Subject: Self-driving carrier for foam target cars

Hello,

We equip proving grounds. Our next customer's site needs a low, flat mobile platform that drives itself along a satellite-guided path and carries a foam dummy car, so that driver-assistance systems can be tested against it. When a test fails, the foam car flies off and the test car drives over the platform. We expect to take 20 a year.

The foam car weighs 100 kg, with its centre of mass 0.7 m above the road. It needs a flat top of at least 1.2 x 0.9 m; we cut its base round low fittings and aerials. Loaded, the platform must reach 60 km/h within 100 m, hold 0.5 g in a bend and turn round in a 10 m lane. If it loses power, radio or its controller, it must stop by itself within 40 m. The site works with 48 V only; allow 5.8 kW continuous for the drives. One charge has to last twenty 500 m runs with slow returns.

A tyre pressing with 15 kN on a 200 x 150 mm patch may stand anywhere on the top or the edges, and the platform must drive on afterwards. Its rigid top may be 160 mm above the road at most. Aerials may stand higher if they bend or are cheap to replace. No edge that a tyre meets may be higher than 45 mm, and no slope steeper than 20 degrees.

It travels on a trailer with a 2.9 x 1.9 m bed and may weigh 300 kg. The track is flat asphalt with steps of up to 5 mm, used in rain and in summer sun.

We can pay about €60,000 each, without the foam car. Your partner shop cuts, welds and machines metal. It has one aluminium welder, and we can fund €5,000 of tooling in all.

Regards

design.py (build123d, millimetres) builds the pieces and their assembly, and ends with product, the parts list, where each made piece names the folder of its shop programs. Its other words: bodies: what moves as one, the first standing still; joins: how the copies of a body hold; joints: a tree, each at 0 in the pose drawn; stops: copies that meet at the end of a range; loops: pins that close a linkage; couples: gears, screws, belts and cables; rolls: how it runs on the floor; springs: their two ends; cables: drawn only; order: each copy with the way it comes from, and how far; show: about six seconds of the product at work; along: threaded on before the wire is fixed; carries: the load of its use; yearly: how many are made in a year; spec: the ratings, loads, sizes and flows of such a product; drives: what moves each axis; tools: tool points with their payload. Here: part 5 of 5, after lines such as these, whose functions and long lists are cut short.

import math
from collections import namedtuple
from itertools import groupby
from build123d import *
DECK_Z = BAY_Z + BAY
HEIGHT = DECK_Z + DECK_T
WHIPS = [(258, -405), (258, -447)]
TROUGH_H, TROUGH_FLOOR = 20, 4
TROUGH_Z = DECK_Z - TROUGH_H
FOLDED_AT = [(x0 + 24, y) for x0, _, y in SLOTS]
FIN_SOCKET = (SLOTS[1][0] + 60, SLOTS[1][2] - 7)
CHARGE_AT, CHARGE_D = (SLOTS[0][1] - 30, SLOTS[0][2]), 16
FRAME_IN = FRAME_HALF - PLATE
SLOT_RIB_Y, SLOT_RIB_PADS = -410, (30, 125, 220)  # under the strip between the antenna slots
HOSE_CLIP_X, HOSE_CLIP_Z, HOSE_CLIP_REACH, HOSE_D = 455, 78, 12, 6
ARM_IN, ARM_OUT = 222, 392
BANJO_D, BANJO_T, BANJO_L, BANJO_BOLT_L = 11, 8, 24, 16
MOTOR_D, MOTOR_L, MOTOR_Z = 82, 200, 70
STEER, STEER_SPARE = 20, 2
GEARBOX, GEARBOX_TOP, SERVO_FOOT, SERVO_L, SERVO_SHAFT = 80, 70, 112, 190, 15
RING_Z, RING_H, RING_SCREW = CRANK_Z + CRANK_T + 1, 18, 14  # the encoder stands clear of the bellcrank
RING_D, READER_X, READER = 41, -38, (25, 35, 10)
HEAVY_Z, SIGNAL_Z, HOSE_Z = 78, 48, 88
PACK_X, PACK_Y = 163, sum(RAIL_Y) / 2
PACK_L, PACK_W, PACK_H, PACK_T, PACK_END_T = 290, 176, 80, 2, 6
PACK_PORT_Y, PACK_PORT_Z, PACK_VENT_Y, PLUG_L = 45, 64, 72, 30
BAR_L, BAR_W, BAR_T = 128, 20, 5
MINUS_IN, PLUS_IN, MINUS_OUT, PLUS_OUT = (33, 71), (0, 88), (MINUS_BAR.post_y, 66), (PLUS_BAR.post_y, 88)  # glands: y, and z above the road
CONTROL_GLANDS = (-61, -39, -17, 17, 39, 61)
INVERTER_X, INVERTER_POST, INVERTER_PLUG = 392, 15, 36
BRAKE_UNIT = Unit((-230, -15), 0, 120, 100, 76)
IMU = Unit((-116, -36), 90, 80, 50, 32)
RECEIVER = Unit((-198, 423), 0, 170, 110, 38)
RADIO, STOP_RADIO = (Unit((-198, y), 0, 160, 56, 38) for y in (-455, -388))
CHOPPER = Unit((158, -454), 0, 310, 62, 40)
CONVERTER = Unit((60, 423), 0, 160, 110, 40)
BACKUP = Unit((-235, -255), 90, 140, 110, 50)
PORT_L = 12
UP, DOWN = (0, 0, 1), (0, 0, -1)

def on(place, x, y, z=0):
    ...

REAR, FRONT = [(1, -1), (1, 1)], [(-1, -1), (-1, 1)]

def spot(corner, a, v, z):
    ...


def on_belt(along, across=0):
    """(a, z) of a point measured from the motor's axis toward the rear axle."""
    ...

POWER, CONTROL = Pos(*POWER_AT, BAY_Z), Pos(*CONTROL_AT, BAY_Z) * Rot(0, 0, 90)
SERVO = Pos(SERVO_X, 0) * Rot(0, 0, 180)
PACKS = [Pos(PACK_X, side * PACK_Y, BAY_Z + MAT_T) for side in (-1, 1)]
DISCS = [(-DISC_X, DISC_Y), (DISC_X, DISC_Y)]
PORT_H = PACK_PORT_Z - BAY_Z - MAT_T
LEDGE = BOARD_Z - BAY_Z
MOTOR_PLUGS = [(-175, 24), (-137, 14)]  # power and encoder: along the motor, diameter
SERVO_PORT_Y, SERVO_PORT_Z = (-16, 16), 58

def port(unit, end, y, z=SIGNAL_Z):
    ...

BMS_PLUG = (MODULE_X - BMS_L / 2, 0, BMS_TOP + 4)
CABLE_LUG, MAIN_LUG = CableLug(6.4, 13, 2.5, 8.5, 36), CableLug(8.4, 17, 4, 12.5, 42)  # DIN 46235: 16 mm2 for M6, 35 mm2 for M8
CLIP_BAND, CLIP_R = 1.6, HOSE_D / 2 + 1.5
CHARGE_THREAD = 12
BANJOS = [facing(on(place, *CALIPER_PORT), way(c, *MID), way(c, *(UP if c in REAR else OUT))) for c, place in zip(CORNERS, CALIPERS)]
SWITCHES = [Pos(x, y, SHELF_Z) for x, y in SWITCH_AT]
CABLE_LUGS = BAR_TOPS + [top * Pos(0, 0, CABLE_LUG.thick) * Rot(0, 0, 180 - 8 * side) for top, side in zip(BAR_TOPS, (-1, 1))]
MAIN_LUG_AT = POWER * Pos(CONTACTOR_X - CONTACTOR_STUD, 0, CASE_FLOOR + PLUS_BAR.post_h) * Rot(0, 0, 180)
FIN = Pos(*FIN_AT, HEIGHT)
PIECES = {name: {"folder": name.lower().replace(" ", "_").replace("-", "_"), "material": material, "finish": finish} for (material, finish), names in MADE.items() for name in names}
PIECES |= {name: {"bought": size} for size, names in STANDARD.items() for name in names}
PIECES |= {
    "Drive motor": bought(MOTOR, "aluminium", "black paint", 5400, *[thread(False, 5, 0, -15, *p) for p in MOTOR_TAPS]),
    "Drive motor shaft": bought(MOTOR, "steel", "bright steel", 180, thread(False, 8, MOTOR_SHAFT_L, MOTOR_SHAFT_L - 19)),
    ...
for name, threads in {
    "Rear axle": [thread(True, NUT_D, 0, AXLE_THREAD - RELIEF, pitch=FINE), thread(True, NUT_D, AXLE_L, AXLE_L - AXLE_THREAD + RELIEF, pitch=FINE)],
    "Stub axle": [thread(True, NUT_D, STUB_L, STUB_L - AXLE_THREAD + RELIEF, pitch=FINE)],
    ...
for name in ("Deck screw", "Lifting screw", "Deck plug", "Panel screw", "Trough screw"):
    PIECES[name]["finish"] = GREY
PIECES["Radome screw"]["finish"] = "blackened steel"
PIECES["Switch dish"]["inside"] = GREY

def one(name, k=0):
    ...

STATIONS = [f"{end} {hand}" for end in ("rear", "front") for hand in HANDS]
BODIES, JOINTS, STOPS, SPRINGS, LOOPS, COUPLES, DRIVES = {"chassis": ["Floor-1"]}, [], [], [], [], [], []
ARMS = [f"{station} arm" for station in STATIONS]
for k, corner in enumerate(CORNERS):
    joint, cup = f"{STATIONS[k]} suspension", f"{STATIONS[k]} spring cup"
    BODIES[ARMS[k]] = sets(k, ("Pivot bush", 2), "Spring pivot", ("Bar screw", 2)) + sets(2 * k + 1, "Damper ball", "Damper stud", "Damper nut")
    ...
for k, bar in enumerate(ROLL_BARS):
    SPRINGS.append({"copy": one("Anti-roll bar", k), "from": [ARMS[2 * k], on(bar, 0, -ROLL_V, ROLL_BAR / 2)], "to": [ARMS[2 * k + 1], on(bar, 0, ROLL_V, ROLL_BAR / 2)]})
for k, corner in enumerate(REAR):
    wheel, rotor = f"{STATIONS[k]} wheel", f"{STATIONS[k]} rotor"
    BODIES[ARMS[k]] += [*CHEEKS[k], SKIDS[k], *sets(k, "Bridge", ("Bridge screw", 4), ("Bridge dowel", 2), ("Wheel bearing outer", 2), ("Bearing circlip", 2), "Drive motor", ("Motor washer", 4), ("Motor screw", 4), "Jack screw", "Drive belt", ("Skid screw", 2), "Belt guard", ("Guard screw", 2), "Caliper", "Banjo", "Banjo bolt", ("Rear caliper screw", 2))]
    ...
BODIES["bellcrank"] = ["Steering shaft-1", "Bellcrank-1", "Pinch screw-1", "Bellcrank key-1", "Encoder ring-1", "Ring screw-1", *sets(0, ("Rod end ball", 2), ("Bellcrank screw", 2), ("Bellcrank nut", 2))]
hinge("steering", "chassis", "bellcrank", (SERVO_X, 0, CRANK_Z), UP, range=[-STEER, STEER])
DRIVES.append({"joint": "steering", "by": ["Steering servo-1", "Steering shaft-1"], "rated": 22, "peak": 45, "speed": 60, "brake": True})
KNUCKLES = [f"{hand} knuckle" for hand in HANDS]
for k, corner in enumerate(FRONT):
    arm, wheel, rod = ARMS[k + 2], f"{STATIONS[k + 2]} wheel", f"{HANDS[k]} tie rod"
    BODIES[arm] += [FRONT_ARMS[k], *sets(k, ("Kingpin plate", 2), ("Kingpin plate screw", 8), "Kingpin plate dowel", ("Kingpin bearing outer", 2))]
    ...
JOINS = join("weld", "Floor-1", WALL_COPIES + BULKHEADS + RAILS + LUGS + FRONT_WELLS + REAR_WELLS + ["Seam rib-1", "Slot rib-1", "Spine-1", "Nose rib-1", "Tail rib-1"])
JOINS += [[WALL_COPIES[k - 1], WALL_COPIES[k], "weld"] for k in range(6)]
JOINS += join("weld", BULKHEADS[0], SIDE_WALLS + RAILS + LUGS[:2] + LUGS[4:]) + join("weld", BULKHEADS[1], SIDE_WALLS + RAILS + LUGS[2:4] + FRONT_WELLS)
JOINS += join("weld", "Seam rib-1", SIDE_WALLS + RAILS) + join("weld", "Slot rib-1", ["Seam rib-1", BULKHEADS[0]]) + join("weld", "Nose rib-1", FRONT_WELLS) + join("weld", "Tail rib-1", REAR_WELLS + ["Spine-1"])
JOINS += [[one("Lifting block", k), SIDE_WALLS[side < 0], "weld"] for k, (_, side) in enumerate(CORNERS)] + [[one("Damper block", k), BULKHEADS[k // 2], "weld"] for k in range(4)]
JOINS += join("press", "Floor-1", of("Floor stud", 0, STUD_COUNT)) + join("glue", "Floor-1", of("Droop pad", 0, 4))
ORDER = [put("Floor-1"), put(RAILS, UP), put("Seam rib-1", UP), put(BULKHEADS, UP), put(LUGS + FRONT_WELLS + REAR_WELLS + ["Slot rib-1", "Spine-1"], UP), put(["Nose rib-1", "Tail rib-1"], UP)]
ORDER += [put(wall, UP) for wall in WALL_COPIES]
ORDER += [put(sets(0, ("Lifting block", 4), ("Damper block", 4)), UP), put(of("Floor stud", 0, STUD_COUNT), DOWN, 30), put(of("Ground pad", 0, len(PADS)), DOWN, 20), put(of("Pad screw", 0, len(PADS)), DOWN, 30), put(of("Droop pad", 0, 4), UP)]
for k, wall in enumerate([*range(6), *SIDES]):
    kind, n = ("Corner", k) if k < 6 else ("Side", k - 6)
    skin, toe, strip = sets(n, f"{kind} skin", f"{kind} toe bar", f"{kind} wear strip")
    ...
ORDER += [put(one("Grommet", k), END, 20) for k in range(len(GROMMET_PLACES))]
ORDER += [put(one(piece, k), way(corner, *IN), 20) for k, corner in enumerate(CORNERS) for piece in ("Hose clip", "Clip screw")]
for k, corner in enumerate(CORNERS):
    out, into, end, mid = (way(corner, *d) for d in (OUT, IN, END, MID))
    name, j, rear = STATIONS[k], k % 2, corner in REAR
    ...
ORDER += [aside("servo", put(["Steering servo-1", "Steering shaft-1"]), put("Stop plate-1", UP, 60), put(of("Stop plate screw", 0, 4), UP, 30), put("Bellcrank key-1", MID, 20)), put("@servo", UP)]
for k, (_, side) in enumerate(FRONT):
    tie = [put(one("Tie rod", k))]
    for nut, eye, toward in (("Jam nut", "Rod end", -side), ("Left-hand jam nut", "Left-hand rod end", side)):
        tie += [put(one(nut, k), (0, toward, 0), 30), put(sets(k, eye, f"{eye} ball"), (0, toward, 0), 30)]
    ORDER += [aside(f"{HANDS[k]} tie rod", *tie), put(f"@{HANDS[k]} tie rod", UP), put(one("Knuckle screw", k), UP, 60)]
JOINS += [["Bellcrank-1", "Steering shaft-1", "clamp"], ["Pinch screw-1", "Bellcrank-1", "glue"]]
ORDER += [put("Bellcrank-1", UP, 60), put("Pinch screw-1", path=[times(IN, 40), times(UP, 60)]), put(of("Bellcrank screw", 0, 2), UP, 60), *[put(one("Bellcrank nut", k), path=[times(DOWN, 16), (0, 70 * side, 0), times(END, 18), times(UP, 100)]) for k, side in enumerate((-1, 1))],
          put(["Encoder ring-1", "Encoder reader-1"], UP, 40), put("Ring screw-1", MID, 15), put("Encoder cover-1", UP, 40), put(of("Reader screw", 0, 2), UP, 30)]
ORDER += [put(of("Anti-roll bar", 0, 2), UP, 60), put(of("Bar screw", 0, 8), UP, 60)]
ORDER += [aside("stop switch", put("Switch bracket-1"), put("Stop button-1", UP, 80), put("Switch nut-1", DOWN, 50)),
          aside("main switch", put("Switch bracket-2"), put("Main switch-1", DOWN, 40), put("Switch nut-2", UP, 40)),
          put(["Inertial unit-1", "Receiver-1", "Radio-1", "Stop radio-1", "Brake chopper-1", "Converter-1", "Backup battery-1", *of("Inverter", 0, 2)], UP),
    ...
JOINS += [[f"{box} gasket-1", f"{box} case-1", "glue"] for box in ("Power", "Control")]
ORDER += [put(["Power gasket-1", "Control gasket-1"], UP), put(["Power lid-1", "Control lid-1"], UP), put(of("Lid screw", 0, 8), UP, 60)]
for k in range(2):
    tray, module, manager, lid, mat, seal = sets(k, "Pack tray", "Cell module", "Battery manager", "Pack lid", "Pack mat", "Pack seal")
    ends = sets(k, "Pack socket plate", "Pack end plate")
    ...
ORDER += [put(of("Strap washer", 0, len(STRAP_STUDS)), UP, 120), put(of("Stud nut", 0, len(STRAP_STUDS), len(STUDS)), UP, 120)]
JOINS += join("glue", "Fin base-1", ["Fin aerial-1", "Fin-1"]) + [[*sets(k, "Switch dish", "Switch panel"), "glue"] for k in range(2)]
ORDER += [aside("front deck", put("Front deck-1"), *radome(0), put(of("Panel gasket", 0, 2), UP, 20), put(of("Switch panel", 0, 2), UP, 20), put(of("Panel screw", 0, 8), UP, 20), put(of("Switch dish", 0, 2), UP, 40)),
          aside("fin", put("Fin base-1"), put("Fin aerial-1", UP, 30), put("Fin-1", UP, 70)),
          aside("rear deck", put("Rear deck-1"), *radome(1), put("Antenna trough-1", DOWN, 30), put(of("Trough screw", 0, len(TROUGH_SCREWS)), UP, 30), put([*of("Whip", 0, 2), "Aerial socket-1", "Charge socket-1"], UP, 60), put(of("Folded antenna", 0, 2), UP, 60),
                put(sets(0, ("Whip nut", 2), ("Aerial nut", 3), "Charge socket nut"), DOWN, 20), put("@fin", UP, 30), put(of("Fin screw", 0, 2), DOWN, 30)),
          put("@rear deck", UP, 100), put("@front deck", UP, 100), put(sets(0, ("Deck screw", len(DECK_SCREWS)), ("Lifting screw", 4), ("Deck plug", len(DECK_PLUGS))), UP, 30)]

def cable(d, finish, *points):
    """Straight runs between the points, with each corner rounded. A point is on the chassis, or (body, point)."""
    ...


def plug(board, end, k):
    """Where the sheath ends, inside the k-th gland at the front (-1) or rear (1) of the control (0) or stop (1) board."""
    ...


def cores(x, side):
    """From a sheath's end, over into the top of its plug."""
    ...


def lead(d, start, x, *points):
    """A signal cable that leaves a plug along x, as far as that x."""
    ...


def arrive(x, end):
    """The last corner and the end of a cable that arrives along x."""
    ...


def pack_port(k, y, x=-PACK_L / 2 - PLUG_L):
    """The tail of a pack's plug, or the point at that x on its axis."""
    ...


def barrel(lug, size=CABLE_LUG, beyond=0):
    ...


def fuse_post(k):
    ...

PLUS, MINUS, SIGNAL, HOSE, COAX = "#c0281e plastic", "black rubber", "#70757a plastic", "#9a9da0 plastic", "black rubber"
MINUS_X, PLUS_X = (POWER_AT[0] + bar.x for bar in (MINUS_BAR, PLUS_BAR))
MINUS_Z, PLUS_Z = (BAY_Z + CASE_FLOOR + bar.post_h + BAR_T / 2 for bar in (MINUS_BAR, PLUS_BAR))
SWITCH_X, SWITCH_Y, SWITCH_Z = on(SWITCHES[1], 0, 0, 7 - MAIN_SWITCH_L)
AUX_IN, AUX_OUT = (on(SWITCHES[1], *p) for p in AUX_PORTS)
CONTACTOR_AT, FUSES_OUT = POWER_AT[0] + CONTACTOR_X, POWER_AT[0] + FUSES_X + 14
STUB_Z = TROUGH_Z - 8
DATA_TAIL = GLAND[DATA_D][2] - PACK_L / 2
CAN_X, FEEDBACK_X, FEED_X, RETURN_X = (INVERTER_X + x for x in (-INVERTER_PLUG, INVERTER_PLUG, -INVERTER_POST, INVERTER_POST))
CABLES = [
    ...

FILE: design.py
    cable(12, PLUS, (SWITCH_X + 16, SWITCH_Y + 5, SWITCH_Z), (SWITCH_X + 16, -112, SWITCH_Z), (SWITCH_X + 16, -88, 63), (SWITCH_X + 16, 0, 63), (-52, 0, 63), (15, *PLUS_IN), barrel(MAIN_LUG_AT, MAIN_LUG)),
    *[cable(3, SIGNAL, *[on(pack, x, 0, z) for x, z in ((DATA_TAIL, PORT_H), (DATA_TAIL + 11, PORT_H), (DATA_TAIL + 11, PACK_H - 4), (BMS_PLUG[0], PACK_H - 4), BMS_PLUG[::2])]) for pack in PACKS],
    *[cores(x, side) for x in CONTROL_GLANDS for side in (-1, 1)],
    cable(4, SIGNAL, (FUSES_OUT, 0, SIGNAL_Z), (CONTACTOR_AT - 26, 0, SIGNAL_Z)),
    lead(10, fuse_post(2), -30, *arrive(-30, port(CHOPPER, -1, 0))),
    lead(7, fuse_post(1), 32, (5, 0, 34), (-40, 48, 36), (-85, 55, 60), (-360, 55, 66), (-360, -16, 66), on(SERVO, -SERVO_L - PORT_L - 6, 16, SERVO_PORT_Z)),
    lead(6, fuse_post(3), -22, (-30, 200, 56), (-42, 360, 60), *arrive(-42, port(CONVERTER, -1, 0))),
    cable(6, SIGNAL, port(BACKUP, 1, 0), (BACKUP.at[0], SWITCH_Y - 10, SIGNAL_Z), (AUX_IN[0] - 20, *AUX_IN[1:]), AUX_IN),
    cable(6, SIGNAL, AUX_OUT, (SWITCH_X, -70, 90), (-104, -30, 92), (-104, 400, 88), *arrive(-50, port(CONVERTER, -1, 25))),
    lead(5, plug(0, -1, 0), -366, *arrive(-366, on(SERVO, -SERVO_L - PORT_L - 6, -16, SERVO_PORT_Z))),
    lead(5, plug(0, -1, 1), -314, (-314, 215, 58), (-314, 300, 58), (-302, 330, 58), *arrive(-302, port(RECEIVER, -1, -25))),
    lead(5, plug(0, -1, 2), -302, (-302, 160, 66), (-304, 100, 70), (-304, 20, 78), (-304, -340, 68), *arrive(-304, port(RADIO, -1, 0))),
    lead(5, plug(1, -1, 0), -302, (-296, 195, 76), (-294, 80, 76), *arrive(-308, port(BRAKE_UNIT, -1, 0, 62))),
    lead(5, plug(1, -1, 1), -302, (-288, 215, 83), (-288, 66, 80), (-170, 66, 76), on(SWITCHES[0], -10, 3, -38)),
    lead(5, plug(1, -1, 2), -302, (-300, 235, 88), (-296, -320, 88), *arrive(-294, port(STOP_RADIO, -1, 0))),
    lead(5, plug(0, 1, 0), -94, (-96, 70, 52), (IMU.at[0], 30, 44), port(IMU, 1, 0, 44)),
    lead(3, plug(0, 1, 1), -84, (-70, 178.5, 56), (-46, 200, 64), *arrive(-34, pack_port(1, 1.6))),
    lead(5, plug(0, 1, 2), -52, (-52, 114, 56), (60, 114, 72), (CAN_X, 114, 72), (CAN_X, 139, 72)),
    lead(5, plug(1, 1, 0), -46, (-46, 300, 46), (-44, 360, 52), *arrive(-44, port(CONVERTER, -1, -25))),
    lead(5, plug(1, 1, 1), -80, (-46, 256.5, 55), (-20, 256.5, 42), (-20, 200, 46), (-14, 120, 46), *arrive(-14, fuse_post(4))),
    lead(5, plug(1, 1, 2), -54, (-54, 235, 78), (-54, 114, 74), (60, 114, 82), (CAN_X, 114, 82), (CAN_X, 139, 82)),
    lead(3, pack_port(1, -1.6), -22, (-22, 185, 94), (-22, -185, 94), *arrive(-22, pack_port(0, 0))),
    cable(5, SIGNAL, (CAN_X, 139, 92), (CAN_X, -139, 92)),
    cable(4, SIGNAL, on(CONTROL, -8, 0, LEDGE + 9), on(CONTROL, 8, 0, LEDGE + 9)),
    cable(4.5, SIGNAL, on(SERVO, -RING_D / 2 - 25, 0, RING_Z + 5), on(SERVO, 27 - SERVO_L, 0, RING_Z + 5)),
    lead(4, port(RECEIVER, -1, 22), -298, (-318, 455, 72), (-345, 455, 72), (-420, 455, 112), (-610, 455, 112), (-705, 290, 110), (-740, 240, 80), (-740, 160, 80), (*DISCS[0], 80), (*DISCS[0], DECK_Z - 24)) | {"finish": COAX},
    lead(4, port(RECEIVER, 1, 22), -100, (-80, 440, 82), (400, 438, 84), (450, 460, 114), (610, 455, 114), (705, 290, 110), (740, 240, 80), (740, 160, 80), (*DISCS[1], 80), (*DISCS[1], DECK_Z - 24)) | {"finish": COAX},
    *[lead(4, port(RADIO, 1, y), -105, (-60, RADIO.at[1] + y, 70), *way_on, (*end, 70), (*end, STUB_Z)) | {"finish": COAX}
      for y, way_on, end in ((-11, [(70, -466, 70)], WHIPS[1]), (0, [], FIN_SOCKET), (11, [(0, -436, 70), (WHIPS[0][0], -434, 70)], WHIPS[0]))],
    *[lead(4, port(STOP_RADIO, 1, y), -110, (-85, aside_y, 64), (-45, aside_y, 66), (*end, 80), (*end, STUB_Z)) | {"finish": COAX} for y, aside_y, end in ((11, -376, FOLDED_AT[0]), (-11, -387, FOLDED_AT[1]))],
    cable(4, COAX, on(FIN, -10, 10, 8), on(FIN, -60, 10, 8), (420, -441, HEIGHT + 2), (290, -426, HEIGHT + 2), (235, -426, HEIGHT + 2), (190, -442, HEIGHT + 4), (150, -457, HEIGHT + 3), (100, -457, 114), (FIN_SOCKET[0] + 3, FIN_SOCKET[1], 112)),
    cable(5, PLUS, (FUSES_OUT - 8, -11, 63), (FUSES_OUT - 8, -22, PLUS_Z), on(MAIN_LUG_AT, 0, MAIN_LUG.width / 2, MAIN_LUG.thick / 2)),
    cable(5, PLUS, (FUSES_OUT, 44, 56), (126, 44, 56), (PLUS_X - BAR_W / 2, 42, PLUS_Z)),
    cable(5, MINUS, (FUSES_OUT, -44, 54), (140, -40, 54), (185, -40, 54), (MINUS_X - BAR_W / 2, -44, MINUS_Z)),
    lead(6, fuse_post(0), -16, (-16, -360, 46), (60, -360, 70), (*CHARGE_AT, 70), (*CHARGE_AT, TROUGH_Z + TROUGH_FLOOR - CHARGE_THREAD)),
]

for k, side in enumerate((-1, 1)):
    left = lambda x, y, z: (x, side * y, z)
    plugs = [(ARMS[k], spot(REAR[k], on_belt(-MOTOR_D / 2 - PORT_L)[0], ARM_IN + z, on_belt(-MOTOR_D / 2 - PORT_L)[1])) for z, _ in MOTOR_PLUGS]
    face = BRAKE_UNIT.at[1] + side * BRAKE_UNIT.w / 2
    ferrule = lambda i, beyond=0: on(BANJOS[i], BANJO_L + beyond, 0, BANJO_T / 2)
    clip = lambda x: left(x, FRAME_IN - CLIP_R - 0.1, HOSE_CLIP_Z - HOSE_CLIP_REACH)
    CABLES += [
        lead(9, pack_port(k, PACK_PORT_Y), -46, *[(-32, 185, 84), (-30, 114, 87)] * k, left(-32, *MINUS_IN), left(165, *MINUS_IN), barrel(CABLE_LUGS[4 + k])) | {"finish": MINUS},
        cable(9, PLUS, barrel(CABLE_LUGS[2 + k]), barrel(CABLE_LUGS[2 + k], beyond=15), left(240, *PLUS_OUT), left(298, *PLUS_OUT), left(FEED_X, 42, 76), left(FEED_X, 95, HEAVY_Z)),
        cable(9, MINUS, barrel(CABLE_LUGS[k]), left(297, *MINUS_OUT), left(345, 30, HEAVY_Z), left(RETURN_X, 30, HEAVY_Z), left(RETURN_X, 95, HEAVY_Z)),
        cable(16, "#e07818 plastic", plugs[0], left(INVERTER_X, 47, 100), left(INVERTER_X, 152, 100)),
        cable(5, SIGNAL, plugs[1], left(FEEDBACK_X, 85, 89), left(FEEDBACK_X, 139, 89)),
        cable(HOSE_D, HOSE, (-250, face, HOSE_Z), left(-250, 438, HOSE_Z), left(-375, 438, 80), clip(-425), clip(-478), left(-520, 478, 88), left(-560, 466, 66), (KNUCKLES[k], ferrule(k + 2, 22)), (KNUCKLES[k], ferrule(k + 2))),
        cable(HOSE_D, HOSE, (-222, face, HOSE_Z), left(-222, 472, HOSE_Z), left(-100, 472, 80), left(260, 472, 80), left(310, 452, 74), left(380, 452, 74), clip(425), clip(500), left(540, 445, 100), (ARMS[k], ferrule(k, 26)), (ARMS[k], ferrule(k))),
    ]

OVERRUN = 15000  # newtons under one tyre of a vehicle that drives over it
RIDE, GROUNDED = ({f"{station} {joint}": sense * turn for station in STATIONS for joint, sense in (("suspension", 1), ("spring cup", -1))} for turn in (0, 5.7))
product = {
    "name": "Guided soft-target carrier",
    "yearly": 20,
    "pieces": PIECES,
    "bodies": BODIES,
    "joins": JOINS,
    "joints": JOINTS,
    "stops": STOPS,
    "springs": SPRINGS,
    "loops": LOOPS,
    "couples": COUPLES,
    "drives": DRIVES,
    "rolls": {"along": [-1, 0, 0], "wheels": [[f"{station} wheel", one("Tyre", k)] for k, station in enumerate(STATIONS)]},
    "tools": [{"on": "Rear deck-1", "at": [0, 0, HEIGHT], "payload_kg": 100}],
    "carries": [{"on": ["Front deck-1", "Rear deck-1"], "newtons": 1000}],
    "cables": CABLES,
    "order": ORDER,
    "show": [
        {"move": {"roll": 500, **RIDE}, "seconds": 1},
        {"move": {"roll": 1000, "steering": STEER, **RIDE}, "seconds": 1},
        {"move": {"roll": 1700, "steering": -STEER, **RIDE}, "seconds": 1.5},
        {"move": {"roll": 2100, "steering": 0, **RIDE}, "seconds": 1},
        {"move": GROUNDED | {"steering": 0}, "seconds": 0.8},
        {"move": RIDE | {"steering": 0}, "seconds": 0.7},
    ],
    "spec": {"size": [2573, 1683, 274], "grams": 250000, "volts": 48, "watts": 5800, "loads": [{"on": "Rear deck-1", "newtons": OVERRUN, "way": DOWN, "at": [x, y, HEIGHT]} for x, y in ((160, PACK_Y), (110, SLOT_RIB_Y))]},
}
